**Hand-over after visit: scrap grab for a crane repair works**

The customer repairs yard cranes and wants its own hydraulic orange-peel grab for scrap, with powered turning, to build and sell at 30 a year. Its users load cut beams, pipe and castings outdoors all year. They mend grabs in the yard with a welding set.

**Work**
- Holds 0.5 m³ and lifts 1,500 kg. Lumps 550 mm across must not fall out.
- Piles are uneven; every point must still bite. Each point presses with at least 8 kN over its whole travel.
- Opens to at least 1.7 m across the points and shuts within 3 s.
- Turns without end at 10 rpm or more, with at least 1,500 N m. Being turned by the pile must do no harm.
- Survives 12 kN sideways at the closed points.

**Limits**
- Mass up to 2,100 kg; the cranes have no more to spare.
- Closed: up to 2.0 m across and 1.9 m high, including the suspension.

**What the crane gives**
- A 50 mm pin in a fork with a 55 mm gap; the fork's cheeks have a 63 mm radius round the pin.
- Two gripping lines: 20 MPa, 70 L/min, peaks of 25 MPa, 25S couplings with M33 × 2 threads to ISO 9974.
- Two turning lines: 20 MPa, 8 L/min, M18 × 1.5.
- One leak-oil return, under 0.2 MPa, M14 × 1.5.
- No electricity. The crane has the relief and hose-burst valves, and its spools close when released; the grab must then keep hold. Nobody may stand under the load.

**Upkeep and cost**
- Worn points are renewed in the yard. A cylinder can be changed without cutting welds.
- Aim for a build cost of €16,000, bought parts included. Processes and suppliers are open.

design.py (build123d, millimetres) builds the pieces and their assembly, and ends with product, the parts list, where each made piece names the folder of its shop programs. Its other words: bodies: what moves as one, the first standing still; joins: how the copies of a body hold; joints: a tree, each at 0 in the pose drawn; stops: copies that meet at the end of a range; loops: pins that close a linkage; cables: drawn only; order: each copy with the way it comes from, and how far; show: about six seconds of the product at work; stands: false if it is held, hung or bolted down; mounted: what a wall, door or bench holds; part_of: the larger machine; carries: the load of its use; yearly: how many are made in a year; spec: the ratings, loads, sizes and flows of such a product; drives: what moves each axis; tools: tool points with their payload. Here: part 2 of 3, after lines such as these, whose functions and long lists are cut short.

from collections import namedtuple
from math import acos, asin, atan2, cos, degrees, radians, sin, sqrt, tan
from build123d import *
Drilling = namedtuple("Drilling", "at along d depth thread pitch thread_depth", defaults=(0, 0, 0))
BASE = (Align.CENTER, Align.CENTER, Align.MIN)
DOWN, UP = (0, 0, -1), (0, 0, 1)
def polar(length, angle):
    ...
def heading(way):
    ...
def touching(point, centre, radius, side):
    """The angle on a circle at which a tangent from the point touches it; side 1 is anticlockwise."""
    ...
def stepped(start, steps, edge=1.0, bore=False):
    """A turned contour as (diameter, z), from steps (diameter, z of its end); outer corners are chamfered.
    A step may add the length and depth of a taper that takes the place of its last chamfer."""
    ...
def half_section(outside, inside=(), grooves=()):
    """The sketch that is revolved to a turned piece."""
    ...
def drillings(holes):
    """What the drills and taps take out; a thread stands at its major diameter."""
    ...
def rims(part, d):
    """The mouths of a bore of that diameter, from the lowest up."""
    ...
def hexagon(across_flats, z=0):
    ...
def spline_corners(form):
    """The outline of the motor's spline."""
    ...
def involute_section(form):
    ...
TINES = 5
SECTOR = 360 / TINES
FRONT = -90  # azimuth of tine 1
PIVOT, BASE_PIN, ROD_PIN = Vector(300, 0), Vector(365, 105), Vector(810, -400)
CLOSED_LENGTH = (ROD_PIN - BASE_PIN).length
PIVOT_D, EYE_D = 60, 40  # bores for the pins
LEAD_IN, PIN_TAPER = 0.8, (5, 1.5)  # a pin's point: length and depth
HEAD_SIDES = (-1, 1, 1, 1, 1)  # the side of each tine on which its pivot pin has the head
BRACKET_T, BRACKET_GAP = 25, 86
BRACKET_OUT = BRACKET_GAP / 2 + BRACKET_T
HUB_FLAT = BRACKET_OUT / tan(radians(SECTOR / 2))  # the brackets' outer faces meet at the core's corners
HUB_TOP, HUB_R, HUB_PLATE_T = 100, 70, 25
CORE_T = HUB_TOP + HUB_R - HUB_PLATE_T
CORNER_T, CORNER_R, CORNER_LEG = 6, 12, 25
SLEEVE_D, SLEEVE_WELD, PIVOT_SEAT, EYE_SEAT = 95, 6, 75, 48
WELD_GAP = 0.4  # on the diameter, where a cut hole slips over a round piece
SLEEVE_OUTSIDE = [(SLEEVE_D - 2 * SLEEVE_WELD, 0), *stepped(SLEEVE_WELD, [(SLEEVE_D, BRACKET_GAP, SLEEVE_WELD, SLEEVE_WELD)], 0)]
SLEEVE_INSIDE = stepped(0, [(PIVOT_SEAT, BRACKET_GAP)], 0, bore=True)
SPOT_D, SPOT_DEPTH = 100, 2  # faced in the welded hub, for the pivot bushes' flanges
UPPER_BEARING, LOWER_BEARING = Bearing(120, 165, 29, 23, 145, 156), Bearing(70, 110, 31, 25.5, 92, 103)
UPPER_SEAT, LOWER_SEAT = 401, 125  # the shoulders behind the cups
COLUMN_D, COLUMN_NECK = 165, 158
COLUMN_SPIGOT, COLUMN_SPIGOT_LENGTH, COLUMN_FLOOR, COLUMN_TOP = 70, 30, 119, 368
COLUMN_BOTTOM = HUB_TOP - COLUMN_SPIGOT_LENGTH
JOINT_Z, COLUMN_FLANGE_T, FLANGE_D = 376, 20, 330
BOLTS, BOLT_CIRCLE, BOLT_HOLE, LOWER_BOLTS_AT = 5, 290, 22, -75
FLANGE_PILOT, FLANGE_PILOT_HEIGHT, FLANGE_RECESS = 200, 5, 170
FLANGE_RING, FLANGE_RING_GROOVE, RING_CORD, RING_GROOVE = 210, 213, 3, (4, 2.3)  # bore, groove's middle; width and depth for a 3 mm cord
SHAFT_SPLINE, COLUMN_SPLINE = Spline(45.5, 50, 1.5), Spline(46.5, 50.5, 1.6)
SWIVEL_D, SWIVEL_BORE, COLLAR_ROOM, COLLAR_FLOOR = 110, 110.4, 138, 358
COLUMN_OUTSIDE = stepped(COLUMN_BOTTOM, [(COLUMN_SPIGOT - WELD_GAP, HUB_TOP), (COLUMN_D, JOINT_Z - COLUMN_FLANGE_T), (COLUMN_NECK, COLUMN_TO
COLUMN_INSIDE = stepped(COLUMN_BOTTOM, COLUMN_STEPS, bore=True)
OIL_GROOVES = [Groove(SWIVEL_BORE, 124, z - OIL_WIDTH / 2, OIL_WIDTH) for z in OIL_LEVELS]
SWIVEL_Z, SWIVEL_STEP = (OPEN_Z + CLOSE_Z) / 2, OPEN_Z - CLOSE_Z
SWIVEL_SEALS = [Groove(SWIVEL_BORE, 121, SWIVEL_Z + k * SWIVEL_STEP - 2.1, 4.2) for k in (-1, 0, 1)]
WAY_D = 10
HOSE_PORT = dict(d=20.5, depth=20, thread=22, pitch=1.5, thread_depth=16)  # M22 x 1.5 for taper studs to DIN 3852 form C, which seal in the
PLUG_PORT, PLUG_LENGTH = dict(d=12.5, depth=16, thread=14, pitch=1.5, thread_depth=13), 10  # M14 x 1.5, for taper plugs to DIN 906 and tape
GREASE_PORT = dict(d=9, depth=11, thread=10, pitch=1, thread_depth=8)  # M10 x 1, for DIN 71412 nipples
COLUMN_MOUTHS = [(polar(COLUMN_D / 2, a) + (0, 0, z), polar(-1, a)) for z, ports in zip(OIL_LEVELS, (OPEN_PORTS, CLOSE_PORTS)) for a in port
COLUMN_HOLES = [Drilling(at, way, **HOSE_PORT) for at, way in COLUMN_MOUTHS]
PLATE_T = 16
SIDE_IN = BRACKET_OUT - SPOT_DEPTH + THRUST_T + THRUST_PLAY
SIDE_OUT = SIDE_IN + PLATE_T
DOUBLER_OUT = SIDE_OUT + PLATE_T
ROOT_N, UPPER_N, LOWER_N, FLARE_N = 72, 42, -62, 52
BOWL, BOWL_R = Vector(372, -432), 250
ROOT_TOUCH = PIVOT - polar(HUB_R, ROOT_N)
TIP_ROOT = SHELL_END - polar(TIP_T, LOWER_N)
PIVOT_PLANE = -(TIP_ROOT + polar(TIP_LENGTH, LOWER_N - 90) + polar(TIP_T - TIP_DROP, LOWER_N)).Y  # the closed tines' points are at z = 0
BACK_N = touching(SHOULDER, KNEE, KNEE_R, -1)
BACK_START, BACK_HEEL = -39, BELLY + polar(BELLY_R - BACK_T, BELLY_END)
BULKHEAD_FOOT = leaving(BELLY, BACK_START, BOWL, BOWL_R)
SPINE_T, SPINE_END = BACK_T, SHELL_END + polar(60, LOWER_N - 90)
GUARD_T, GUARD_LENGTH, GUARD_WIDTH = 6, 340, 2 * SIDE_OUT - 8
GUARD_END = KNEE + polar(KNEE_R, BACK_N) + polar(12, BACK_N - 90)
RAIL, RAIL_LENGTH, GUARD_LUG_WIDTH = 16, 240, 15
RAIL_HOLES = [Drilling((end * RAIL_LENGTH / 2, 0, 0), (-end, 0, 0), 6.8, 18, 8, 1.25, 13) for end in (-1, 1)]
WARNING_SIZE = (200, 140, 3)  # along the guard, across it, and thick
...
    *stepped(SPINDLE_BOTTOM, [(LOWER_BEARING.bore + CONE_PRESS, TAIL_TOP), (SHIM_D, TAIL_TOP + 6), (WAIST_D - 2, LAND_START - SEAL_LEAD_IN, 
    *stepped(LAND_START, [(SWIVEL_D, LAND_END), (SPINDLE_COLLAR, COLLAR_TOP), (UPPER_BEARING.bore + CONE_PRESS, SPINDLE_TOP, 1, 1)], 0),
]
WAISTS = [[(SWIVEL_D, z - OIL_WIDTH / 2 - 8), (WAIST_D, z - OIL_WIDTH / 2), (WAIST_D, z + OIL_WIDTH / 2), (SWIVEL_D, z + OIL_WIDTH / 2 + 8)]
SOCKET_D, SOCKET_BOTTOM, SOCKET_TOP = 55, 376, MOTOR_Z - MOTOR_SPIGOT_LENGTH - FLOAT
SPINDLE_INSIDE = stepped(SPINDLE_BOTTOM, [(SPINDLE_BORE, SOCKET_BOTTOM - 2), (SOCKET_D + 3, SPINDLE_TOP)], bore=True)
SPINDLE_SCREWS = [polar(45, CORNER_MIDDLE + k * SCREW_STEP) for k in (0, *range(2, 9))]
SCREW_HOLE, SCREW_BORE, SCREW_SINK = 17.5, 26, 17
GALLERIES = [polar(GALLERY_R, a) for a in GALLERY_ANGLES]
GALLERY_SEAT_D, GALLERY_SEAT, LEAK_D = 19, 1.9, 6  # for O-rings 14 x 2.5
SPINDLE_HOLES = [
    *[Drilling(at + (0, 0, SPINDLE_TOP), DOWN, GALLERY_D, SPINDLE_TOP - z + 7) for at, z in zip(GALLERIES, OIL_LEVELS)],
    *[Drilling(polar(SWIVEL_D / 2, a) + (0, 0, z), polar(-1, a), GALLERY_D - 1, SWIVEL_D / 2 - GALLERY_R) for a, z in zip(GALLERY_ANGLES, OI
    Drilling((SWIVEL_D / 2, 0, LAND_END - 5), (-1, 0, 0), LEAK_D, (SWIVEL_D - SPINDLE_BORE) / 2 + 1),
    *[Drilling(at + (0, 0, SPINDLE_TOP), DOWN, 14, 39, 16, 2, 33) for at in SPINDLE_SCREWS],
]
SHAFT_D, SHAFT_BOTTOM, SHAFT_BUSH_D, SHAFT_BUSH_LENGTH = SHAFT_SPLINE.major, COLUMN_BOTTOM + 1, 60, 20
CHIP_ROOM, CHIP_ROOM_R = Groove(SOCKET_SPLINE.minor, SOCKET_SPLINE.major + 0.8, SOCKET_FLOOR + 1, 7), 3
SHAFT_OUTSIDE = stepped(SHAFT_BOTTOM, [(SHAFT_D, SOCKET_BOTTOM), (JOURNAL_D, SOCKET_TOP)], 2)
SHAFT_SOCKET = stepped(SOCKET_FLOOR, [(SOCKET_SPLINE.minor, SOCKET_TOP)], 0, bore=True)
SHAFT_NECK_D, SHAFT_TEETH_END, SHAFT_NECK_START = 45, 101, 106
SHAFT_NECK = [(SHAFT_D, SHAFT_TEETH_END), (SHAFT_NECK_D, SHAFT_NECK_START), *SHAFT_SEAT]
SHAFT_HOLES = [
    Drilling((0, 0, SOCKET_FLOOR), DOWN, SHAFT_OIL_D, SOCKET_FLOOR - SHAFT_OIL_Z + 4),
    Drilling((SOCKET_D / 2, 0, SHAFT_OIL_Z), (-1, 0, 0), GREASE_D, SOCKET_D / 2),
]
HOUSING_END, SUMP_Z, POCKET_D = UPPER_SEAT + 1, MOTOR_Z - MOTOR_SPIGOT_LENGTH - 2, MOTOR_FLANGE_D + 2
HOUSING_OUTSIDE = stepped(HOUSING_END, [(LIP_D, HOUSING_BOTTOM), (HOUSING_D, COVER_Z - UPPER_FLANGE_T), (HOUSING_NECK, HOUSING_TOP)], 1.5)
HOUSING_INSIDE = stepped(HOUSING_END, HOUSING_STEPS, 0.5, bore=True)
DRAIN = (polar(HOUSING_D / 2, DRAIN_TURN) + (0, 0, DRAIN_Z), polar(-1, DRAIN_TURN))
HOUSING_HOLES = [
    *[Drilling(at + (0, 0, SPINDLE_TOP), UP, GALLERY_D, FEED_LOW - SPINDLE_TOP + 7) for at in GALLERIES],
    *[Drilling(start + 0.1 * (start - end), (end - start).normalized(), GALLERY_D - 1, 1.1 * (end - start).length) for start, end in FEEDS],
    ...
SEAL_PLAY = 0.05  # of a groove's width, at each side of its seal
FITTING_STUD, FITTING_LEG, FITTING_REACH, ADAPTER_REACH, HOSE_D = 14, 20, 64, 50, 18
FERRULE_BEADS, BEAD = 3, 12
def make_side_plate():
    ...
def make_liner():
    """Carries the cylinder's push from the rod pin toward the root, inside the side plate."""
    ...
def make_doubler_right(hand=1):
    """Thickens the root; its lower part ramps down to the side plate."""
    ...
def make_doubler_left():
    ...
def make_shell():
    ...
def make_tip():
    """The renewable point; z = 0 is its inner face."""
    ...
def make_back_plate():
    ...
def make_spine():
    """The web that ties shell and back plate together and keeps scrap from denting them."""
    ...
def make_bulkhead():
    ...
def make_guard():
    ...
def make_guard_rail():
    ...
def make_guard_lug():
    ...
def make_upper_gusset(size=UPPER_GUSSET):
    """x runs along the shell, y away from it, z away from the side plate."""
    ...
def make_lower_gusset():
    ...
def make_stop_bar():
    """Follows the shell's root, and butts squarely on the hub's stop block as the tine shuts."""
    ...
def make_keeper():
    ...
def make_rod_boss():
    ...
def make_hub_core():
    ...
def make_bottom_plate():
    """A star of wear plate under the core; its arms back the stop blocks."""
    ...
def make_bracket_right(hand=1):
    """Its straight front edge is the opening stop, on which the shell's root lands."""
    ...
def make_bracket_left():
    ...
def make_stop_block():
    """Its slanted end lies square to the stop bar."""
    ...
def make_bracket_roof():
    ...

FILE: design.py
def make_corner_plate():
    """Ties two neighbouring brackets together; the origin is the centre of its bend."""
    n = 90 + SECTOR / 2
    with BuildPart() as corner:
        with BuildSketch():
            with BuildLine():
                for r in (CORNER_R, CORNER_R + CORNER_T):
                    ThreePointArc(polar(r, n), (-r, 0), polar(r, -n))
                for side in (-1, 1):
                    inner, outer = polar(CORNER_R, side * n), polar(CORNER_R + CORNER_T, side * n)
                    leg = polar(CORNER_LEG, side * SECTOR / 2)
                    Polyline(inner, inner + leg, outer + leg, outer)
            make_face()
        extrude(amount=HUB_TOP + HUB_R, dir=UP)
    return corner.part


def make_pivot_sleeve():
    with BuildPart() as sleeve:
        revolve(half_section(SLEEVE_OUTSIDE, SLEEVE_INSIDE), Axis.Z)
    return sleeve.part


def make_column():
    """A hollow post that is also the swivel's body and the oil distributor."""
    with BuildPart() as column:
        revolve(half_section(COLUMN_OUTSIDE, COLUMN_INSIDE, OIL_GROOVES + SWIVEL_SEALS), Axis.Z)
        with BuildSketch(Plane.XY.offset(COLUMN_BOTTOM)):
            add(involute_section(COLUMN_SPLINE._replace(minor=COLUMN_SPLINE.minor - 1)))
        extrude(amount=COLUMN_FLOOR - COLUMN_BOTTOM, mode=Mode.SUBTRACT)
        add(drillings(COLUMN_HOLES), mode=Mode.SUBTRACT)
    return column.part


def make_column_flange():
    """z = 0 is its joint face."""
    width, depth = RING_GROOVE
    with BuildPart() as flange:
        Cylinder(FLANGE_D / 2, COLUMN_FLANGE_T, align=(Align.CENTER, Align.CENTER, Align.MAX))
        Cylinder(FLANGE_PILOT / 2, FLANGE_PILOT_HEIGHT, align=BASE)
        with Locations((0, 0, FLANGE_PILOT_HEIGHT)):
            CounterBoreHole((COLUMN_NECK + WELD_GAP) / 2, FLANGE_RECESS / 2, JOINT_Z + FLANGE_PILOT_HEIGHT - COLUMN_TOP)
        with BuildSketch():
            Circle((FLANGE_RING_GROOVE + width) / 2)
            Circle((FLANGE_RING_GROOVE - width) / 2, mode=Mode.SUBTRACT)
        extrude(amount=-depth, mode=Mode.SUBTRACT)
        with Locations(*LOWER_BOLTS):
            Hole(BOLT_HOLE / 2)
    return flange.part


# ================================================================ pins and bushes


def make_pivot_pin():
    with BuildPart() as pin:
        revolve(half_section(PIVOT_PIN_OUTSIDE, grooves=[PIVOT_PIN_RELIEF]), Axis.Z)
        with Locations((PIN_FLAT, 0, -PIN_HEAD)):
            Box(PIN_HEAD_D, PIN_HEAD_D, PIN_HEAD, align=(Align.MIN, Align.CENTER, Align.MIN), mode=Mode.SUBTRACT)
        add(drillings(PIVOT_PIN_HOLES), mode=Mode.SUBTRACT)
    return pin.part


def make_base_pin():
    with BuildPart() as pin:
        revolve(half_section(BASE_PIN_OUTSIDE), Axis.Z)
        Hole(RECESS_D / 2, RECESS)
        with BuildSketch(Plane((EYE_PIN_D / 2, 0, BASE_PIN_LENGTH / 2), x_dir=UP, z_dir=(1, 0, 0))):
            SlotOverall(CHANNEL_LENGTH, CHANNEL_WIDTH)
        extrude(amount=-CHANNEL_DEPTH, mode=Mode.SUBTRACT)
        add(drillings(BASE_PIN_HOLES), mode=Mode.SUBTRACT)
    return pin.part


def make_rod_pin():
    with BuildPart() as pin:
        revolve(half_section(ROD_PIN_OUTSIDE, grooves=[ROD_PIN_RELIEF]), Axis.Z)
        Hole(RECESS_D / 2, RECESS)
        add(drillings(ROD_PIN_HOLES), mode=Mode.SUBTRACT)
    return pin.part


def make_pin_cap():
    with BuildPart() as cap:
        Cylinder(CAP_D / 2, CAP_T, align=BASE)
        with Locations(*[at + (0, 0, CAP_T) for at in CAP_SCREWS]):
            CounterSinkHole(CAP_HOLE / 2, CAP_SINK / 2, counter_sink_angle=90)
    return cap.part


def make_pivot_bush():
    with BuildPart() as bush:
        revolve(half_section(PIVOT_BUSH_OUTSIDE, PIVOT_BUSH_INSIDE, PIVOT_BUSH_GROOVES), Axis.Z)
    return bush.part


def make_eye_bush():
    with BuildPart() as bush:
        revolve(half_section(EYE_BUSH_OUTSIDE, EYE_BUSH_INSIDE, EYE_BUSH_GROOVES), Axis.Z)
    return bush.part


def make_ear_bush():
    """Lines the base pin's hole in a bracket, and holds its circlip."""
    with BuildPart() as bush:
        revolve(half_section(EAR_BUSH_OUTSIDE, EAR_BUSH_INSIDE, [EAR_BUSH_RELIEF, CIRCLIP_GROOVE]), Axis.Z)
    return bush.part


# ================================================================ cylinder


def make_base_eye():
    """Eye and hose block in one, so that the closing oil crosses no seam between them."""
    with BuildPart() as eye:
        with BuildSketch() as outline:
            Circle(BASE_EYE_R)
            Rectangle(BASE_EYE_END, 2 * BASE_EYE_R, align=(Align.MIN, Align.CENTER))
            with Locations((BLOCK_START, 0)):
                Rectangle(BLOCK_LENGTH, BLOCK_TOP, align=Align.MIN)
            fillet(outline.vertices().sort_by_distance((BLOCK_START, BASE_EYE_R, 0))[0], BLOCK_FILLET)
        extrude(amount=BASE_EYE_T)
        Hole(EYE_SEAT / 2)
        chamfer(rims(eye.part, EYE_SEAT), LEAD_IN)
        add(drillings(BASE_EYE_HOLES), mode=Mode.SUBTRACT)
    return eye.part


def make_base_cap():
    with BuildPart() as cap:
        revolve(half_section(BASE_CAP_OUTSIDE, BASE_CAP_INSIDE), Axis.Z)
    return cap.part


def make_barrel():
    with BuildPart() as barrel:
        revolve(half_section(BARREL_OUTSIDE, BARREL_INSIDE, [BARREL_RELIEF]), Axis.Z)
        add(drillings(BARREL_HOLES), mode=Mode.SUBTRACT)
    return barrel.part


PIPE_POINTS = [
    Vector(PORT_X, PORT_Y, PIPE_START),
    Vector(PORT_X, PORT_Y, PIPE_JOG_AT),
    Vector(PORT_X, 0, PIPE_JOG_AT + PORT_Y / tan(radians(PIPE_JOG))),
    Vector(PORT_X, 0, PIPE_END),
    Vector(BARREL_D / 2 - PIPE_DEPTH, 0, PIPE_END),
]


def make_oil_pipe():
    """From the hose block to the rod end of the barrel."""
    with BuildPart() as pipe:
        with BuildLine() as path:
            FilletPolyline(*PIPE_POINTS, radius=PIPE_R)
        with BuildSketch(Plane(PIPE_POINTS[0])):
            Circle(PIPE_D / 2)
            Circle(PIPE_D / 2 - PIPE_WALL, mode=Mode.SUBTRACT)
        sweep(path=path.line)
    return pipe.part


def make_gland():
    with BuildPart() as gland:
        revolve(half_section(GLAND_OUTSIDE, GLAND_INSIDE, [GLAND_RING, GLAND_RELIEF, ROD_GUIDE, ROD_SEAL, WIPER]), Axis.Z)
        add(drillings(GLAND_HOLES), mode=Mode.SUBTRACT)
    return gland.part


def make_piston():
    with BuildPart() as piston:
        revolve(half_section(PISTON_OUTSIDE, PISTON_INSIDE, [*PISTON_GUIDES, PISTON_SEAL, PISTON_RING]), Axis.Z)
    return piston.part


def make_rod():
    with BuildPart() as rod:
        revolve(half_section(ROD_OUTSIDE, grooves=[ROD_RELIEF]), Axis.Z)
    return rod.part


def make_rod_eye():
    with BuildPart() as eye:
        with BuildSketch() as outline:
            Circle(ROD_EYE_R)
            Rectangle(ROD_NECK, ROD_NECK_WIDTH, align=(Align.MAX, Align.CENTER))
            fillet(outline.vertices().group_by(Axis.X)[1], 12)
        extrude(amount=ROD_EYE_T)
        Hole(EYE_SEAT / 2)
        chamfer(rims(eye.part, EYE_SEAT), LEAD_IN)
        add(drillings(ROD_EYE_HOLES), mode=Mode.SUBTRACT)
    return eye.part


# ================================================================ rotator


def make_housing():
    with BuildPart() as housing:
        revolve(half_section(HOUSING_OUTSIDE, HOUSING_INSIDE), Axis.Z)
        with BuildSketch(Plane((PAD_X, 0, MOTOR_Z + PAD_Z), x_dir=(0, 1, 0), z_dir=(1, 0, 0))):
            RectangleRounded(*HATCH_SIZE, HATCH_R)
        extrude(amount=VALVE_DEPTH, mode=Mode.SUBTRACT)
        with Locations(*[at + (0, 0, SUMP_Z) for at in SPINDLE_SCREWS]):
            Hole(SCREW_BORE / 2, SCREW_SINK)
        add(drillings(HOUSING_HOLES), mode=Mode.SUBTRACT)
    return housing.part


def make_housing_flange():
    with BuildPart() as flange:
        Cylinder(FLANGE_D / 2, UPPER_FLANGE_T, align=BASE)
        Hole((HOUSING_NECK + WELD_GAP) / 2)
        with Locations(*UPPER_BOLTS):
            Hole(BOLT_HOLE / 2)
        add(drillings(FLANGE_DOWEL_HOLES), mode=Mode.SUBTRACT)
    return flange.part


def make_port_block():
    with BuildPart() as block:
        with BuildSketch(Plane.XY.offset(CORNER_BOTTOM)) as outline:
            with Locations((-CORNER_HEEL, -CORNER_HEEL)):
                Rectangle(CORNER_FACE + CORNER_HEEL, CORNER_FACE + CORNER_HEEL, align=Align.MIN)
            fillet(outline.vertices().sort_by_distance((0, 0, 0))[-1], 8)
            Circle(HOUSING_D / 2, mode=Mode.SUBTRACT)
        extrude(amount=CORNER_HEIGHT)
        add(drillings(PORT_BLOCK_HOLES), mode=Mode.SUBTRACT)
    return block.part


def make_port_boss():
    with BuildPart() as boss:
        revolve(half_section(PORT_BOSS_OUTSIDE, PORT_BOSS_INSIDE), Axis.Z)
    return boss.part


def make_spindle():
    """Stands still inside the column, carries the grab on its collar, and leads both gripping lines down to the swivel."""
    with BuildPart() as spindle:
        revolve(half_section(SPINDLE_OUTSIDE, SPINDLE_INSIDE), Axis.Z)
        with BuildSketch(Plane.XZ):
            for waist in WAISTS:
                Polygon(*[(d / 2, z) for d, z in reversed(waist)], align=None)
        revolve(axis=Axis.Z, mode=Mode.SUBTRACT)
        with Locations(*[at + (0, 0, SPINDLE_TOP) for at in GALLERIES]):
            Hole(GALLERY_SEAT_D / 2, GALLERY_SEAT)
        add(drillings(SPINDLE_HOLES), mode=Mode.SUBTRACT)
    return spindle.part


def make_drive_shaft():
    with BuildPart() as shaft:
        revolve(half_section(SHAFT_OUTSIDE), Axis.Z)
        revolve(half_section(SHAFT_SOCKET), Axis.Z, mode=Mode.SUBTRACT)
        with Locations((0, 0, CHIP_ROOM.start)):
            Cylinder(CHIP_ROOM.bottom / 2, CHIP_ROOM.width, align=BASE, mode=Mode.SUBTRACT)
        fillet(rims(shaft.part, CHIP_ROOM.bottom).sort_by_distance((0, 0, CHIP_ROOM.start))[0], CHIP_ROOM_R)
        with BuildSketch(Plane.XY.offset(SOCKET_TOP)):
            Polygon(*spline_corners(SOCKET_SPLINE), align=None)
        extrude(amount=CHIP_ROOM.start + CHIP_ROOM.width - SOCKET_TOP, mode=Mode.SUBTRACT)
        with BuildSketch(Plane.XZ):
            Polygon(*[(d / 2, z) for d, z in reversed(SHAFT_NECK)], align=None)
        revolve(axis=Axis.Z, mode=Mode.SUBTRACT)
        with BuildSketch(Plane.XY.offset(SHAFT_BOTTOM)):
            Circle(SHAFT_D)
            add(involute_section(SHAFT_SPLINE._replace(major=COLUMN_SPLINE.major)), mode=Mode.SUBTRACT)
        extrude(amount=SHAFT_NECK_START - SHAFT_BOTTOM, mode=Mode.SUBTRACT)
        add(drillings(SHAFT_HOLES), mode=Mode.SUBTRACT)
    return shaft.part

def make_clamp_ring():
    """Bolted solid on the column's flange; the grab hangs by it on the upper bearing."""
    with BuildPart() as ring:
        revolve(half_section(CLAMP_OUTSIDE, CLAMP_INSIDE), Axis.Z)
        with Locations(*[at + (0, 0, JOINT_Z) for at in LOWER_BOLTS]):
            Hole(BOLT_HOLE / 2)
    return ring.part


def make_bearing_shim():
    with BuildPart() as shim:
        Cylinder(SHIM_D / 2, SHIM_T, align=BASE)
        Hole(SHIM_BORE / 2)
    return shim.part


def make_cover():
    with BuildPart() as cover:
        Cylinder(FLANGE_D / 2, UPPER_FLANGE_T, align=BASE)
        Hole(COVER_PILOT / 2, COVER_RECESS)
        with Locations(*UPPER_BOLTS):
            Hole(BOLT_HOLE / 2)
        with Locations(COVER_DOWEL):
            Hole(COVER_DOWEL_HOLE / 2, COVER_DOWEL_DEPTH)
    return cover.part


def make_lug_foot():
    """Spreads the lug's pull over the cover."""
    with BuildPart() as foot:
        Cylinder(FOOT_D / 2, FOOT_T, align=BASE)
    return foot.part


def make_lug():
    """Its top is round about the carrier's pin."""
    eye = Vector(0, LUG_HEIGHT)
    flank = touching(Vector(LUG_BASE / 2, 0), eye, LUG_R, 1)
    with BuildPart() as lug:
        with BuildSketch():
            with BuildLine():
                edge = Polyline(eye + polar(LUG_R, 180 - flank), (-LUG_BASE / 2, 0), (LUG_BASE / 2, 0), eye + polar(LUG_R, flank))
                ThreePointArc(edge @ 1, eye + (0, LUG_R), edge @ 0)
            make_face()
        extrude(amount=LUG_T, dir=UP)
        with Locations(eye):
            Hole(LUG_BORE / 2)
    return lug.part


def make_lug_ring():
    with BuildPart() as ring:
        Cylinder(LUG_RING_D / 2, LUG_RING_T, align=BASE)
        Hole(LUG_BORE / 2)
    return ring.part


# ================================================================ bought parts


def make_ring(bore, outside, width):
    """A washer, bush, guide ring or plain seal."""
    with BuildPart() as ring:
        Cylinder(outside / 2, width, align=BASE)
        if bore:
            Hole(bore / 2)
    return ring.part


def make_o_ring(bore, cord):
    with BuildPart() as ring:
        Torus((bore + cord) / 2, cord / 2)
    return ring.part


def make_seal(groove, running):
    room, width = running - groove.bottom, groove.width * (1 - 2 * SEAL_PLAY)
    face = [(groove.bottom + 0.7 * room, 0), (running + room / 6, width / 2), (groove.bottom + 0.7 * room, width)]
    back = [(groove.bottom, 0), (groove.bottom, width)]
    with BuildPart() as seal:
        revolve(half_section(*((face, back) if room > 0 else (back, face))), Axis.Z)
    return seal.part


def make_guide_ring(groove, running):
    face = running + (GUIDE_PLAY if groove.bottom > running else -GUIDE_PLAY)
    return make_ring(min(face, groove.bottom), max(face, groove.bottom), groove.width - 0.2)


def make_wiper():
    """Its body lies in the groove, and its lip stands out of the gland."""
    body, heel = WIPER.width * (1 - 2 * SEAL_PLAY), WIPER_MOUTH - 0.6
    outside = [(WIPER.bottom, 0), (WIPER.bottom, body), (heel, body), (ROD_D + 1, WIPER_LIP)]
    with BuildPart() as wiper:
        revolve(half_section(outside, [(ROD_D + 1.5, 0), (ROD_D + 1.5, body), (ROD_D - 1.4, WIPER_LIP)]), Axis.Z)
    return wiper.part


def make_hex_bolt(length):
    with BuildPart() as bolt:
        extrude(hexagon(30), 12.5)
        revolve(half_section([(30, 0), (35, 2), (35, 10.5), (30, 12.5)]), Axis.Z, mode=Mode.INTERSECT)
        revolve(half_section([(18.8, -length), (20, 0.6 - length), (20, 0)]), Axis.Z)
    return bolt.part


def make_lock_nut(thread, across_flats, height, overall):
    corner = 1.17 * across_flats
    with BuildPart() as nut:
        extrude(hexagon(across_flats), height)
        revolve(half_section([(across_flats, 0), (corner, 2), (corner, height - 2), (across_flats, height)]), Axis.Z, mode=Mode.INTERSECT)
        revolve(half_section([(0.94 * across_flats, height), (0.94 * across_flats, overall - 2), (0.8 * across_flats, overall)]), Axis.Z)
        Hole(thread / 2)
    return nut.part


def make_cap_screw(d, length, head, key):
    with BuildPart() as screw:
        revolve(half_section([(d - 1.2, -length), (d, 0.6 - length), (d, 0), (head, 0), (head, 0.9 * d), (head - 0.2 * d, d)]), Axis.Z)
        extrude(hexagon(key, d), -0.55 * d, mode=Mode.SUBTRACT)
    return screw.part


def make_countersunk_screw():
    with BuildPart() as screw:
        revolve(half_section([(8, -25), (10, -24), (10, -6.2), (CAP_SINK, 0)]), Axis.Z)
        extrude(hexagon(6), -4.4, mode=Mode.SUBTRACT)
    return screw.part


def make_dowel(d, length):
    with BuildPart() as dowel:
        revolve(half_section(stepped(0, [(d, length)], d / 10)), Axis.Z)
    return dowel.part


def make_circlip():
    with BuildPart() as clip:
        with BuildSketch():
            Circle(CIRCLIP_GROOVE.bottom / 2)
            with Locations((0.8, 0)):
                Circle(18, mode=Mode.SUBTRACT)
            with Locations((17.6, 6), (17.6, -6)):
                Circle(2.6)
                Circle(1.25, mode=Mode.SUBTRACT)
            Rectangle(EYE_D, 7, align=(Align.MIN, Align.CENTER), mode=Mode.SUBTRACT)
        extrude(amount=CIRCLIP_T)
    return clip.part


def make_split_pin():
    """Along x, about the middle of the pin that it locks, with its legs spread; the half-round wire is drawn round"""
    wire, rim = 2.3, EYE_D / 2
    half = [(-rim - 11, 16), (-rim - 0.6, 1.2), (rim + 0.2, 1.2), (rim + 6, 6), (rim + 13, 4)]
    with BuildPart() as pin:
        with BuildLine() as path:
            FilletPolyline(*half, *[(x, -y) for x, y in reversed(half)], radius=3)
        with BuildSketch(Plane(path.line @ 0, z_dir=path.line % 0)):
            Circle(wire / 2)
        sweep(path=path.line)
    return pin.part


def make_grease_nipple():
    with BuildPart() as nipple:
        extrude(hexagon(11), 4)
        revolve(half_section([(10, -5.5), (10, 0), (6, 0), (6, 5), (4.6, 7), (6.5, 9), (4, 11.5)]), Axis.Z)
    return nipple.part


def make_port_plug():
    """Shuts a port until the carrier's hose goes on."""
    with BuildPart() as plug:
        revolve(half_section([(PORT_THREAD, -16), (PORT_THREAD, 0), (39, 0), (39, 5)]), Axis.Z)
        extrude(hexagon(27, 5), 11)
    return plug.part


def make_warning_plate():
    """Forbids standing under the load; its raised words are not drawn"""
    with BuildPart() as plate:
        Box(*WARNING_SIZE, align=BASE)
    return plate.part


def make_taper_plug():
    """Its taper is drawn parallel"""
    with BuildPart() as plug:
        revolve(half_section(stepped(-PLUG_LENGTH, [(PLUG_PORT["thread"], 0)], 0.6)), Axis.Z)
        extrude(hexagon(7), -5, mode=Mode.SUBTRACT)
    return plug.part


def ferrule(end):
    """The outside of a crimped hose end, as (diameter, z)."""
    starts = [end - BEAD * i for i in range(FERRULE_BEADS, 0, -1)]
    return [(d, z + along) for z in starts for d, along in ((20, 0), (23, 3), (23, BEAD - 3))] + [(20, end)]


def make_elbow(neck=0, cap=0, reach=0):
    """A stud elbow with the hose's union nut and ferrule along x; with a cap it is a tee with a blanked run.
    The hose end, which is screwed on afterwards, is drawn in one with it, and the stud's taper parallel"""
    leg = Plane((0, 0, FITTING_LEG), x_dir=UP, z_dir=(1, 0, 0))
    with BuildPart() as elbow:
        revolve(half_section([(HOSE_PORT["thread"], -FITTING_STUD), (HOSE_PORT["thread"], 0)]), Axis.Z)
        extrude(hexagon(27), 6)
        with Locations((0, 0, FITTING_LEG)):
            Box(28, 28, 28)
        extrude(leg * hexagon(22, 14), 14)
        revolve(leg * half_section(ferrule(FITTING_REACH)), Axis(leg.origin, leg.z_dir))
        if cap:
            revolve(half_section(stepped(6, [(neck, reach - 26), (cap, reach)], 2)), Axis.Z)
        add(drillings([Drilling((0, 0, -FITTING_STUD), UP, WAY_D, FITTING_STUD + FITTING_LEG + 5), Drilling(leg.origin + (FITTING_REACH, 0, 0), (-1, 0, 0), WAY_D - 1, FITTING_REACH)]), mode=Mode.SUBTRACT)
    return elbow.part


def make_hose_adapter():
    with BuildPart() as adapter:
        revolve(half_section([(HOSE_PORT["thread"], -FITTING_STUD), (HOSE_PORT["thread"], 0), (20, 0), *ferrule(ADAPTER_REACH)]), Axis.Z)
        extrude(hexagon(27), 6)
        extrude(hexagon(24, 7), 7)
        Hole(WAY_D / 2)
    return adapter.part


def make_cup(b):
    """z = 0 is its back face."""
    mouth = b.small + (b.large - b.small) * b.cup / b.width
    with BuildPart() as cup:
        revolve(half_section(stepped(0, [(b.outside, b.cup)]), [(b.small + 0.1, 0), (mouth + 0.1, b.cup)]), Axis.Z)
    return cup.part


def make_cone(b):
    with BuildPart() as cone:
        revolve(half_section([(b.small, 0), (b.large, b.width)], stepped(0, [(b.bore, b.width)], bore=True)), Axis.Z)
    return cone.part


def make_dirt_seal():
    """z = 0 is its back, and its lip looks toward the leak oil."""
    outer = LIP_SEAT + 0.3
    lip = [(LIP_D + 2, 0), (LIP_D + 2, 2.5), (LIP_D - 0.6, 5), (LIP_D + 5, 6.5), (LIP_D + 5, 2.5), (outer - 5, 2.5), (outer - 5, LIP_WIDTH)]
    with BuildPart() as seal:
        revolve(half_section([(outer, 0), (outer, LIP_WIDTH)], lip), Axis.Z)
    return seal.part


def make_motor_case():
    """Flange, spigot, length and port face of the catalogue motor; its cast body is drawn round"""
    with BuildPart() as case:
        revolve(half_section(stepped(-MOTOR_SPIGOT_LENGTH, [(MOTOR_SPIGOT, 0), (MOTOR_FLANGE_D, MOTOR_FLANGE_T), (MOTOR_D, MOTOR_HEIGHT, 6, 6)])), Axis.Z)
        with Locations((0, 0, PAD_Z)):
            Box(PAD_X, *PAD_SIZE, align=(Align.MIN, Align.CENTER, Align.CENTER))
        Hole(CARDAN_D / 2 + 0.05, CARDAN_INSIDE)
        with Locations(*MOTOR_SCREWS):
            Hole(MOTOR_SCREW_HOLE / 2)
        add(drillings(MOTOR_HOLES + [Drilling(at, (-1, 0, 0), MOTOR_PORT_D, 20) for at in MOTOR_PORTS]), mode=Mode.SUBTRACT)
    return case.part


def make_motor_output():
    """The cardan shaft, drawn on the axis"""
    with BuildPart() as output:
        with BuildSketch(Plane.XY.offset(CARDAN_END)):
            Polygon(*spline_corners(CARDAN_SPLINE), align=None)
        extrude(amount=CARDAN_TEETH)
        revolve(half_section(stepped(CARDAN_END - CARDAN_NOSE, [(CARDAN_D, CARDAN_INSIDE)], 2)), Axis.Z)
    return output.part


def make_relief_valve():
    """Two cartridges across the motor's lines, pointing down; the carrier's turning lines go into its back, M18 x 1.5."""
    back = PAD_X + VALVE_DEPTH
    with BuildPart() as valve:
        with Locations((PAD_X, 0, PAD_Z)):
            Box(VALVE_DEPTH, *PAD_SIZE, align=(Align.MIN, Align.CENTER, Align.CENTER))
        for at in MOTOR_PORTS:
            extrude(Pos(back - 12, at.Y) * hexagon(19, PAD_Z), -PAD_SIZE[1] / 2 - 16)
        with Locations(*[Plane(at + (VALVE_DEPTH, 0, 0), z_dir=(1, 0, 0)) for at in VALVE_SCREWS]):
            CounterBoreHole(4.5, 7, VALVE_SINK)
        with Locations(*[Plane(at, z_dir=(-1, 0, 0)) for at in MOTOR_PORTS]):
            CounterBoreHole(WAY_D / 2, PORT_SEAT_D / 2, PORT_SEAT, VALVE_DEPTH - 17)
        add(drillings([Drilling((back, at.Y, PAD_Z), (-1, 0, 0), 16.5, 20, 18, 1.5, 14) for at in MOTOR_PORTS]), mode=Mode.SUBTRACT)
    return valve.part


# ================================================================ places

HANG = Pos(0, 0, PIVOT_PLANE)
ARMS = [HANG * Rot(0, 0, FRONT + k * SECTOR) for k in range(TINES)]
ROD_WAY = (ROD_PIN - BASE_PIN).normalized()
SIDES = (-1, 1)


def space(point, y=0):
    """A (radius, height) in a tine's frame."""
    return Vector(point.X, y, point.Y)


def upright(y):
    """Stands a plate up: its underside at y, its thickness toward -y."""
    return Pos(0, y, 0) * Rot(90, 0, 0)


def across(point, y, side, angle=0):
    """A frame at a point of the tine, with z pointing to that side and x along the angle."""
    return Plane(space(point, side * y), x_dir=space(polar(1, angle)), z_dir=(0, side, 0)).location


def lying(point, angle, normal):
    """A frame in the tine's middle plane, with x along the angle and z along the normal."""
    return Plane(space(point), x_dir=space(polar(1, angle)), z_dir=space(polar(1, normal))).location


def mouth(at, inward):
    """The frame of a fitting in a level drilling: z out of it, x down."""
    return Plane(at, x_dir=DOWN, z_dir=-inward).location


def each(*places):
    return [arm * place for arm in ARMS for place in places]


def in_groove(groove, share=0.0):
    return Pos(0, 0, groove.start + share * groove.width)


BARREL = lying(BASE_PIN, heading(ROD_WAY) + 90, heading(ROD_WAY))
ROD = BARREL * Pos(0, 0, CLOSED_LENGTH)
PISTON = ROD * Pos(0, 0, PISTON_Z)
GUARD = lying(GUARD_END, BACK_N - 90, BACK_N)
RAILS = [GUARD * Pos(-GUARD_LENGTH / 2, side * (SIDE_IN - RAIL / 2), -RAIL / 2) for side in SIDES]
RAIL_ENDS = [rail * Rot(0, end * 90, 0) * Pos(0, 0, RAIL_LENGTH / 2) for rail in RAILS for end in SIDES]
COVER = HANG * Pos(0, 0, COVER_Z) * Rot(0, 0, COVER_TURN)
CORNER = HANG * Rot(0, 0, CORNER_TURN)
TOP = COVER * Pos(0, 0, UPPER_FLANGE_T)
FOOT = TOP * Pos(0, 0, FOOT_T)
HOUSING = HANG * Rot(0, 0, MOTOR_TURN)
MOTOR_SEAT = HOUSING * Pos(0, 0, MOTOR_Z)
UPPER_RACE, LOWER_RACE = HANG * Pos(0, 0, UPPER_SEAT) * Rot(180, 0, 0), HANG * Pos(0, 0, LOWER_SEAT)
PIVOT_PINS = [arm * across(PIVOT, -DOUBLER_OUT, -side, DOUBLER_TILT) for arm, side in zip(ARMS, HEAD_SIDES)]
ROD_PINS = [arm * across(ROD_PIN, -SIDE_OUT - ROD_PIN_HEAD, side) for arm, side in zip(ARMS, HEAD_SIDES)]
BASE_PINS = each(across(BASE_PIN, -BASE_PIN_LENGTH / 2, 1))
PORT_BOSSES = [
    CORNER * mouth((PORT_BOSS_OFFSET, CORNER_FACE, PORT_Z), Vector(0, -1)),
    CORNER * mouth((CORNER_FACE, PORT_BOSS_OFFSET, PORT_Z), Vector(-1, 0)),
]
FITTINGS = [HANG * mouth(*m) for m in COLUMN_MOUTHS]
ADAPTERS = each(*[BARREL * Pos(PORT_X, side * PORT_Y, BLOCK_START) * Rot(180, 0, 0) for side in (1, -1)])
NUT_SEATS = [*[COVER * Pos(at) * Pos(0, 0, -UPPER_FLANGE_T) for at in UPPER_BOLTS], *[HANG * Pos(at) * Pos(0, 0, JOINT_Z - COLUMN_FLANGE_T) for at in LOWER_BOLTS]]
NIPPLES = [
    *[pin * Pos(0, 0, -PIN_HEAD) * Rot(180, 0, 0) for pin in PIVOT_PINS],
    *[pin * Pos(0, 0, RECESS) * Rot(180, 0, 0) for pin in BASE_PINS + ROD_PINS],
]
PLUGS = [*each(BARREL * mouth((-BASE_EYE_R, -RISER_Y, RISER_Z), Vector(1, 0))), HOUSING * mouth(*DRAIN)]


def copies(piece, places):
    return [place * piece for place in places]


if __name__ == "__main__":
    lower_gusset_at = BOWL + polar(BOWL_R - LOWER_GUSSET_SAG, LOWER_GUSSET_N)
    corner_at = (BRACKET_OUT + CORNER_R + CORNER_T) / sin(radians(SECTOR / 2))
    assembly = Compound(children=[
        HOUSING * make_housing(),  # Housing-1
        COVER * Pos(0, 0, -UPPER_FLANGE_T) * make_housing_flange(),  # Housing flange-1
        CORNER * make_port_block(),  # Port block-1
        *copies(make_port_boss(), PORT_BOSSES),  # Port boss
        *copies(make_port_plug(), [boss * Pos(0, 0, PORT_BOSS_LENGTH) for boss in PORT_BOSSES]),  # Port plug
        COVER * make_cover(),  # Cover-1
        TOP * make_lug_foot(),  # Lug foot-1
        FOOT * upright(LUG_T / 2) * make_lug(),  # Lug-1
        *copies(make_lug_ring(), [FOOT * across(Vector(0, LUG_HEIGHT), LUG_T / 2, s) for s in SIDES]),  # Lug ring
        COVER * Pos(COVER_DOWEL - (0, 0, COVER_DOWEL_LENGTH / 2)) * make_dowel(COVER_DOWEL_D, COVER_DOWEL_LENGTH),  # Cover dowel-1
        *copies(make_hex_bolt(90), [TOP * Pos(at) for at in UPPER_BOLTS]),  # Cover bolt
        *copies(make_hex_bolt(80), [HANG * Pos(at) * Pos(0, 0, JOINT_Z + CLAMP_T) for at in LOWER_BOLTS]),  # Column bolt
        *copies(make_ring(21, 37, 3), [seat * Pos(0, 0, -3) for seat in NUT_SEATS]),  # Flange washer
        *copies(make_lock_nut(20, 30, 18, 24), [seat * Pos(0, 0, -3) * Rot(180, 0, 0) for seat in NUT_SEATS]),  # Flange nut
        MOTOR_SEAT * make_motor_case(),  # Motor case-1
        HANG * Pos(0, 0, MOTOR_Z) * make_motor_output(),  # Motor output-1
        MOTOR_SEAT * Pos(0, 0, -RING_GROOVE[1] / 2) * make_o_ring(MOTOR_SPIGOT, RING_CORD),  # Motor ring-1
        *copies(make_cap_screw(12, 35, 18, 10), [MOTOR_SEAT * Pos(at) * Pos(0, 0, MOTOR_FLANGE_T) for at in MOTOR_SCREWS]),  # Motor screw
        MOTOR_SEAT * make_relief_valve(),  # Relief valve-1
        *copies(make_cap_screw(8, 65, 13, 6), [MOTOR_SEAT * mouth(at + (VALVE_DEPTH - VALVE_SINK, 0, 0), Vector(-1, 0)) for at in VALVE_SCREWS]),  # Valve screw
        *copies(make_o_ring(20, 2.5), [MOTOR_SEAT * mouth(at + (PORT_SEAT / 2, 0, 0), Vector(-1, 0)) for at in MOTOR_PORTS]),  # Port ring
        HANG * make_drive_shaft(),  # Drive shaft-1
        HANG * Pos(0, 0, SPINDLE_TOP + 1) * make_ring(SOCKET_D, SHAFT_BUSH_D, SHAFT_BUSH_LENGTH),  # Shaft bush-1
        HOUSING * make_spindle(),  # Spindle-1
        *copies(make_cap_screw(16, 50, 24, 14), [HOUSING * Pos(at) * Pos(0, 0, SUMP_Z - SCREW_SINK) for at in SPINDLE_SCREWS]),  # Spindle screw
        *copies(make_o_ring(14, 2.5), [HOUSING * Pos(at) * Pos(0, 0, SPINDLE_TOP - GALLERY_SEAT / 2) for at in GALLERIES]),  # Gallery ring
        UPPER_RACE * make_cup(UPPER_BEARING),  # Upper cup-1
        UPPER_RACE * make_cone(UPPER_BEARING),  # Upper cone-1
        LOWER_RACE * make_cup(LOWER_BEARING),  # Lower cup-1
        LOWER_RACE * make_cone(LOWER_BEARING),  # Lower cone-1
        HANG * Pos(0, 0, LOWER_TOP) * make_bearing_shim(),  # Bearing shim-1
        *copies(make_seal(SWIVEL_SEALS[0], SWIVEL_D), [HANG * in_groove(g, SEAL_PLAY) for g in SWIVEL_SEALS]),  # Swivel seal
        HANG * Pos(0, 0, LIP_TOP) * Rot(180, 0, 0) * make_dirt_seal(),  # Dirt seal-1
        HANG * make_clamp_ring(),  # Clamp ring-1
        HANG * Pos(0, 0, JOINT_Z - RING_GROOVE[1] / 2) * make_o_ring(FLANGE_RING, RING_CORD),  # Flange ring-1
        HANG * make_column(),  # Column-1
        HANG * Pos(0, 0, JOINT_Z) * make_column_flange(),  # Column flange-1
        ARMS[0] * Pos(0, 0, HUB_TOP - CORE_T) * make_hub_core(),  # Hub core-1
        ARMS[0] * Pos(0, 0, -HUB_R) * make_bottom_plate(),  # Bottom plate-1
        *copies(make_bracket_right(), each(across(Vector(), BRACKET_GAP / 2, -1))),  # Bracket right
        *copies(make_bracket_left(), each(across(Vector(), BRACKET_GAP / 2, 1))),  # Bracket left
        *copies(make_stop_block(), each(Pos(space(ROOT_TOUCH)))),  # Stop block
        *copies(make_bracket_roof(), each(Pos(HUB_FLAT, 0, 0))),  # Bracket roof
        *copies(make_corner_plate(), each(Rot(0, 0, SECTOR / 2) * Pos(corner_at, 0, -HUB_R))),  # Corner plate
        *copies(make_pivot_sleeve(), each(across(PIVOT, -BRACKET_GAP / 2, 1))),  # Pivot sleeve
        *copies(make_pivot_bush(), each(*[across(PIVOT, BRACKET_OUT - SPOT_DEPTH - PIVOT_BUSH_LENGTH, s) for s in SIDES])),  # Pivot bush
        *copies(make_ear_bush(), each(*[across(BASE_PIN, BRACKET_GAP / 2, s) for s in SIDES])),  # Ear bush
        *copies(make_elbow(), FITTINGS[: TINES - 1] + FITTINGS[TINES:-1]),  # Elbow
        FITTINGS[TINES - 1] * make_elbow(32, 48, 92),  # Upper tee-1
        FITTINGS[-1] * make_elbow(42, 64, 86),  # Lower tee-1
        *copies(make_side_plate(), each(upright(-SIDE_IN), upright(SIDE_OUT))),  # Side plate
        *copies(make_liner(), each(upright(PLATE_T - SIDE_IN), upright(SIDE_IN))),  # Liner
        *copies(make_rod_boss(), each(*[across(ROD_PIN, SIDE_IN - PLATE_T - BOSS_LENGTH, s) for s in SIDES])),  # Rod boss
        *copies(make_doubler_right(), each(across(PIVOT, SIDE_OUT, -1, DOUBLER_TILT))),  # Doubler right
        *copies(make_doubler_left(), each(across(PIVOT, SIDE_OUT, 1, DOUBLER_TILT))),  # Doubler left
        *copies(make_shell(), each(upright(0))),  # Shell
        *copies(make_tip(), each(lying(TIP_ROOT, LOWER_N - 90, LOWER_N))),  # Tip
        *copies(make_spine(), each(upright(SPINE_T / 2))),  # Spine
        *copies(make_back_plate(), each(upright(SIDE_IN))),  # Back plate
        *copies(make_bulkhead(), each(lying(BULKHEAD_FOOT, BACK_START, BACK_START + 90))),  # Bulkhead
        *copies(make_warning_plate(), each(GUARD * Pos(-GUARD_LENGTH / 2, 0, GUARD_T))),  # Warning plate
        *copies(make_guard(), each(GUARD)),  # Guard
        *copies(make_guard_rail(), each(*RAILS)),  # Guard rail
        *copies(make_guard_lug(), each(*RAIL_ENDS)),  # Guard lug
        *copies(make_cap_screw(8, 25, 13, 6), each(*[end * Pos(0, 0, RAIL) for end in RAIL_ENDS])),  # Guard screw
        *copies(make_upper_gusset(), each(*[across(UPPER_GUSSET_AT, SIDE_OUT, s, UPPER_N + s * 90) for s in SIDES])),  # Upper gusset
        *copies(make_lower_gusset(), each(*[across(lower_gusset_at, SIDE_OUT, s, LOWER_GUSSET_N + s * 90) for s in SIDES])),  # Lower gusset
        *copies(make_stop_bar(), each(upright(STOP_WIDTH / 2))),  # Stop bar
        *copies(make_keeper(), [pin * Pos(PIN_FLAT + 0.5, 0, -KEEPER) for pin in PIVOT_PINS]),  # Keeper
        *copies(make_pivot_pin(), PIVOT_PINS),  # Pivot pin
        *copies(make_pin_cap(), [pin * Pos(0, 0, PIVOT_PIN_LENGTH) for pin in PIVOT_PINS]),  # Pin cap
        *copies(make_countersunk_screw(), [pin * Pos(at) * Pos(0, 0, PIVOT_PIN_LENGTH + CAP_T) for pin in PIVOT_PINS for at in CAP_SCREWS]),  # Cap screw
        *copies(make_rod_pin(), ROD_PINS),  # Rod pin
        *copies(make_ring(EYE_D, 58, ROD_WASHER_T), [pin * Pos(0, 0, ROD_PIN_HEAD + 2 * SIDE_OUT) for pin in ROD_PINS]),  # Pin washer
        *copies(make_split_pin(), [pin * Pos(0, 0, SPLIT_PIN_Z) for pin in ROD_PINS]),  # Split pin
        *copies(make_base_pin(), BASE_PINS),  # Base pin
        *copies(make_circlip(), each(*[across(BASE_PIN, BRACKET_GAP / 2 + CIRCLIP_GROOVE.start + 0.05, s, 90) for s in SIDES])),  # Circlip
        *copies(make_grease_nipple(), NIPPLES),  # Grease nipple
        *copies(make_base_eye(), each(across(BASE_PIN, -BASE_EYE_T / 2, -1, heading(ROD_WAY)))),  # Base eye
        *copies(make_base_cap(), each(BARREL)),  # Base cap
        *copies(make_barrel(), each(BARREL)),  # Barrel
        *copies(make_taper_plug(), PLUGS),  # Taper plug
        *copies(make_oil_pipe(), each(BARREL)),  # Oil pipe
        *copies(make_hose_adapter(), ADAPTERS),  # Hose adapter
        *copies(make_gland(), each(BARREL)),  # Gland
        *copies(make_o_ring(73, 4), each(BARREL * Pos(0, 0, GLAND_RING.start + GLAND_RING_ROOM / 2))),  # Gland ring
        *copies(make_ring(GLAND_RING.bottom, BORE, BACKUP_T), each(BARREL * Pos(0, 0, GLAND_RING.start + GLAND_RING_ROOM))),  # Backup ring
        *copies(make_guide_ring(ROD_GUIDE, ROD_D), each(BARREL * in_groove(ROD_GUIDE, 0.004))),  # Rod guide
        *copies(make_seal(ROD_SEAL, ROD_D), each(BARREL * in_groove(ROD_SEAL, SEAL_PLAY))),  # Rod seal
        *copies(make_wiper(), each(BARREL * in_groove(WIPER, SEAL_PLAY))),  # Wiper
        *copies(make_rod(), each(ROD)),  # Rod
        *copies(make_rod_eye(), each(across(ROD_PIN, -ROD_EYE_T / 2, -1, heading(ROD_WAY)))),  # Rod eye
        *copies(make_eye_bush(), each(*[across(BASE_PIN, BASE_EYE_T / 2 - EYE_BUSH_LENGTH, s) for s in SIDES], across(ROD_PIN, -EYE_BUSH_LENGTH / 2, 1))),  # Eye bush
        *copies(make_piston(), each(PISTON)),  # Piston
        *copies(make_guide_ring(PISTON_GUIDES[0], BORE), each(*[PISTON * in_groove(g, 0.01) for g in PISTON_GUIDES])),  # Piston guide
        *copies(make_seal(PISTON_SEAL, BORE), each(PISTON * in_groove(PISTON_SEAL, SEAL_PLAY))),  # Piston seal
        *copies(make_o_ring(28, 2.5), each(PISTON * in_groove(PISTON_RING, 0.5))),  # Piston ring
        *copies(make_lock_nut(ROD_THREAD, 41, 19, PISTON_NUT), each(PISTON * Rot(180, 0, 0))),  # Piston nut
    ])


# ================================================================ product

GREEN = "#8ab573 paint"
S355, WEAR, C45, ALLOY = "structural steel S355", "wear steel 450 HB", "steel C45", "alloy steel 42CrMo4"
MOTOR = "short orbital hydraulic motor OMVS 630, 630 cm3, 20 MPa, with cardan shaft"
K = range(1, TINES + 1)
PAYLOAD = 1500


def thread(male, d, pitch, start, end):
    return {"male": male, "d": d, "pitch": pitch, "from": list(start), "to": list(end)}


def tapped(holes):
    return [thread(False, h.thread, h.pitch, Vector(h.at), Vector(h.at) + Vector(h.along) * h.thread_depth) for h in holes if h.thread]


def made(*names, material=S355, finish=GREEN, **more):
    return {name: {"folder": name.lower().replace(" ", "_"), "material": material, "finish": finish, **more} for name in names}


def steel(name, grams, finish=GREEN, **more):
    return {"bought": name, "material": "steel", "finish": finish, "grams": grams, **more}


def rubber(name, grams):
    return {"bought": name, "material": "rubber NBR", "finish": "black rubber", "grams": grams}


def guide(name, grams):
    return {"bought": name, "material": "PTFE", "finish": "brown plastic", "grams": grams}


STUD = [thread(True, HOSE_PORT["thread"], HOSE_PORT["pitch"], (0, 0, 0), (0, 0, -FITTING_STUD))]
pieces = {
    **made("Housing flange", "Port block", "Cover", "Lug foot", "Lug", "Lug ring", "Column flange", "Hub core", "Bracket right", "Bracket left", "Bracket roof", "Pivot sleeve"),
    **made("Side plate", "Liner", "Rod boss", "Doubler right", "Doubler left", "Spine", "Back plate", "Bulkhead", "Guard", "Guard lug", "Upper gusset", "Lower gusset", "Keeper"),
    **made("Base cap", "Rod eye", "Clamp ring", "Pin cap"),
    **made("Shell", "Tip", "Bottom plate", "Stop bar", "Stop block", material=WEAR),
    **made("Pivot bush", material="phosphor bronze", finish="phosphor bronze"),
    **made("Eye bush", "Ear bush", material="case-hardening steel 16MnCr5", finish="steel"),
    **made("Corner plate", "Oil pipe", material="mild steel S235"),
    **made("Housing", threads=tapped(HOUSING_HOLES)),
    **made("Port boss", threads=[thread(False, PORT_THREAD, PORT_PITCH, (0, 0, PORT_BOSS_LENGTH), (0, 0, PORT_CHAMBER))]),
    **made("Column", threads=tapped(COLUMN_HOLES)),
    **made("Guard rail", threads=tapped(RAIL_HOLES)),
    **made("Base eye", threads=tapped(BASE_EYE_HOLES)),

    **made("Spindle", material=ALLOY, finish="steel", threads=tapped(SPINDLE_HOLES)),
    **made("Drive shaft", material=ALLOY, finish="steel"),
    **made("Pivot pin", material=ALLOY, threads=tapped(PIVOT_PIN_HOLES)),
    **made("Base pin", material=ALLOY, threads=tapped(BASE_PIN_HOLES)),
    **made("Rod pin", material=ALLOY, threads=tapped(ROD_PIN_HOLES)),
    **made("Bearing shim", material=C45, finish="steel"),
    **made("Barrel", threads=[thread(False, GLAND_THREAD, GLAND_PITCH, (0, 0, BARREL_END), (0, 0, THREAD_START + BARREL_RELIEF.width))]),
    **made("Gland", material=C45, threads=[thread(True, GLAND_THREAD, GLAND_PITCH, (0, 0, THREAD_START + 4), (0, 0, GLAND_RELIEF.start))]),
    **made("Piston", material=C45, finish="steel"),
    **made("Rod", finish="chrome", threads=[thread(True, ROD_THREAD, ROD_PITCH, (0, 0, ROD_END), (0, 0, PISTON_Z))]),
    "Motor case": steel(MOTOR, 24200, "dark grey paint", threads=tapped(MOTOR_HOLES)),
    "Motor output": steel(MOTOR, 850, "steel"),
    "Relief valve": steel("dual cross-port relief valve, flange mounted, set to 24 MPa, 40 L/min", 1900),
    "Lower cup": steel("tapered roller bearing 33014, 70 x 110 x 31", 370, "steel"),
    "Lower cone": steel("tapered roller bearing 33014, 70 x 110 x 31", 720, "steel"),
    "Upper cup": steel("tapered roller bearing 32924, 120 x 165 x 29", 600, "steel"),
    "Upper cone": steel("tapered roller bearing 32924, 120 x 165 x 29", 1200, "steel"),
    "Shaft bush": {"bought": "wrapped bronze bush ISO 3547, 55 x 60 x 20", "material": "phosphor bronze", "finish": "phosphor bronze", "grams": 78},
    "Taper plug": steel("taper plug DIN 906 M14x1.5", 10, threads=[thread(True, PLUG_PORT["thread"], PLUG_PORT["pitch"], (0, 0, 0), (0, 0, -PLUG_LENGTH))]),
    "Piston nut": steel("self-locking nut DIN 985 M27x2, class 10", 150, "zinc steel", threads=[thread(False, ROD_THREAD, ROD_PITCH, (0, 0, 0), (0, 0, PISTON_NUT))]),
    "Port plug": steel("screw plug DIN 910 M33x2", 200, threads=[thread(True, PORT_THREAD, PORT_PITCH, (0, 0, 0), (0, 0, -16))]),
    "Elbow": steel("hydraulic elbow, taper stud M22x1.5, with DN10 hose end, 31.5 MPa", 260, threads=STUD),
    "Upper tee": steel("hydraulic tee, taper stud M22x1.5, with DN10 hose end and blanking cap 16S, 31.5 MPa", 800, threads=STUD),
    "Lower tee": steel("hydraulic tee, taper stud M22x1.5, with DN10 hose end and blanking cap 25S, 31.5 MPa", 1300, threads=STUD),
    "Hose adapter": steel("hydraulic coupling, taper stud M22x1.5, with DN10 hose end, 31.5 MPa", 120, threads=STUD),
    "Grease nipple": steel("grease nipple DIN 71412 M10x1", 8, "zinc steel", threads=[thread(True, GREASE_PORT["thread"], GREASE_PORT["pitch"], (0, 0, 0), (0, 0, -5.5))]),
    "Circlip": {"bought": "internal circlip DIN 472 40 x 1.75", "material": "spring steel", "finish": GREEN, "grams": 5, "flexible": True},
    "Split pin": steel("split pin ISO 1234 5 x 56", 6, set=True),
    "Pin washer": steel("pin washer DIN 1440 40", 65),
    "Warning plate": steel("steel sign 140 x 200 x 3, raised words DO NOT STAND UNDER THE LOAD", 660, "#f2c200 paint"),
    "Swivel seal": rubber("rotary swivel seal 110 x 121 x 4.2, 30 MPa", 9),
    "Dirt seal": rubber("pressure shaft seal with dust lip 130 x 150 x 7.5, 0.5 MPa", 40),
    "Rod seal": rubber("rod seal 40 x 50 x 7, 40 MPa", 6),
    "Wiper": rubber("wiper seal ISO 6195-A 40 x 48 x 5/8", 3),
    "Piston seal": rubber("double-acting piston seal ISO 7425-1 80 x 64.5 x 6.3, 40 MPa", 12),
    "Rod guide": guide("guide tape 25 x 2.5, cut for a 40 rod", 25),
    "Piston guide": guide("guide tape 9.7 x 2.5, cut for an 80 bore", 18),
    "Gland ring": {"bought": "ORING 73x4", "material": "rubber NBR"},
    "Backup ring": {"bought": "spiral back-up ring 73.4 x 80 x 1.5, 40 MPa", "material": "PTFE", "finish": "white plastic", "grams": 2.6, "flexible": True},  # two open turns of 0.75 tape, drawn as one plain ring
    "Piston ring": {"bought": "ORING 28x2.5", "material": "rubber NBR"},
    "Gallery ring": {"bought": "ORING 14x2.5", "material": "rubber NBR"},
    "Port ring": {"bought": "ORING 20x2.5", "material": "rubber NBR"},
    "Motor ring": {"bought": "ORING 140x3", "material": "rubber NBR"},
    "Flange ring": {"bought": "ORING 210x3", "material": "rubber NBR"},
    "Cover bolt": {"bought": "ISO4017 M20x90", "finish": GREEN},
    "Column bolt": {"bought": "ISO4017 M20x80", "finish": GREEN},
    "Flange nut": {"bought": "ISO7040 M20", "finish": GREEN},
    "Flange washer": {"bought": "ISO7089 M20", "finish": GREEN},
    "Spindle screw": {"bought": "ISO4762 M16x50"},
    "Motor screw": {"bought": "ISO4762 M12x35"},
    "Valve screw": {"bought": "ISO4762 M8x65", "finish": GREEN},
    "Guard screw": {"bought": "ISO4762 M8x25", "finish": GREEN},
    "Cap screw": {"bought": "ISO10642 M10x25", "finish": GREEN},
    "Cover dowel": {"bought": "ISO2338 12x30"},
}


def of(k, *names, each=1):
    """The copies that belong to tine k, of pieces of which it has so many each."""
    return [f"{name}-{each * (k - 1) + i + 1}" for name in names for i in range(each)]


def every(name, last, first=1):
    return [f"{name}-{i}" for i in range(first, last + 1)]


def spot(place, *point):
    return list((place * Pos(*point)).position)


def way(place, *direction):
    return list((place * Pos(*direction)).position - place.position)


def put(names, direction=None, travel=0, **more):
    names = [names] if isinstance(names, str) else list(names)
    return {"put": names, **({"from": list(direction), "travel": travel} if direction else {}), **more}


def group(name, *steps):
    return {"group": name, "steps": list(steps)}


def nuts(before, frame, bolts):
    """Washer and nut come in from the side, then up the bolt."""
    return [put(f"{name}-{before + i + 1}", path=[[0, 0, -48], way(frame, *at)]) for i, at in enumerate(bolts) for name in ("Flange washer", "Flange nut")]


def oil(inlet, outlet, bore):
    return {"of": "hydraulic oil", "bar": 200, "in": inlet, "out": outlet, "bore": bore}


def outward(k, angle):
    """A direction in the plane of tine k."""
    return way(ARMS[k - 1], *space(polar(1, angle)))


def sideways(k, side):
    return way(ARMS[k - 1], 0, side, 0)


bodies = {
    "head": ["Housing-1"],
    "hub": [
        *of(1, "Drive shaft", "Motor output", "Lower cup", "Upper cup", "Dirt seal", "Clamp ring", "Flange ring", "Column", "Column flange", "Hub core", "Bottom plate", "Upper tee", "Lower tee"),
        *every("Swivel seal", 3), *every("Column bolt", BOLTS), *every("Elbow", 2 * TINES - 2),
        *every("Flange washer", 2 * BOLTS, BOLTS + 1), *every("Flange nut", 2 * BOLTS, BOLTS + 1), *every("Grease nipple", 2 * TINES, TINES + 1),
        *[c for k in K for c in of(k, "Bracket right", "Bracket left", "Bracket roof", "Stop block", "Corner plate", "Pivot sleeve", "Base pin") + of(k, "Pivot bush", "Ear bush", "Circlip", each=2)],
    ],
}
joins = [
    *[[a, b, "weld"] for a, b in (("Housing flange-1", "Housing-1"), ("Port block-1", "Housing-1"), ("Port boss-1", "Port block-1"), ("Port boss-2", "Port block-1"), ("Lug foot-1", "Cover-1"), ("Lug-1", "Lug foot-1"), ("Lug ring-1", "Lug-1"), ("Lug ring-2", "Lug-1"), ("Column flange-1", "Column-1"), ("Column-1", "Hub core-1"), ("Bottom plate-1", "Hub core-1"))],
    *[[a, b, "press"] for a, b in (("Cover dowel-1", "Housing flange-1"), ("Shaft bush-1", "Housing-1"), ("Lower cup-1", "Column-1"), ("Upper cup-1", "Clamp ring-1"), ("Lower cone-1", "Spindle-1"), ("Upper cone-1", "Spindle-1"), ("Dirt seal-1", "Clamp ring-1"))],
]
joints = [{"name": "rotation", "type": "hinge", "on": "head", "moves": "hub", "at": spot(HANG, 0, 0, SWIVEL_Z), "axis": list(UP)}]
# 630 cm3 a turn gives 1700 N m at 20 MPa and 2100 at the relief valve's 24, within the motor's intermittent and peak ratings; 12 rpm takes 8 L/min.
drives = [{"joint": "rotation", "by": ["Motor case-1", "Motor output-1"], "rated": 1700, "peak": 2100, "speed": 72, "brake": False}]
loops, stops, cables = [], [], []
hub_steps = [put("Hub core-1"), put("Bottom plate-1", DOWN, 30), put("Column-1", UP, 30), put("Column flange-1", UP, 30)]
hub_bushes, limbs, hanging = [], [], []
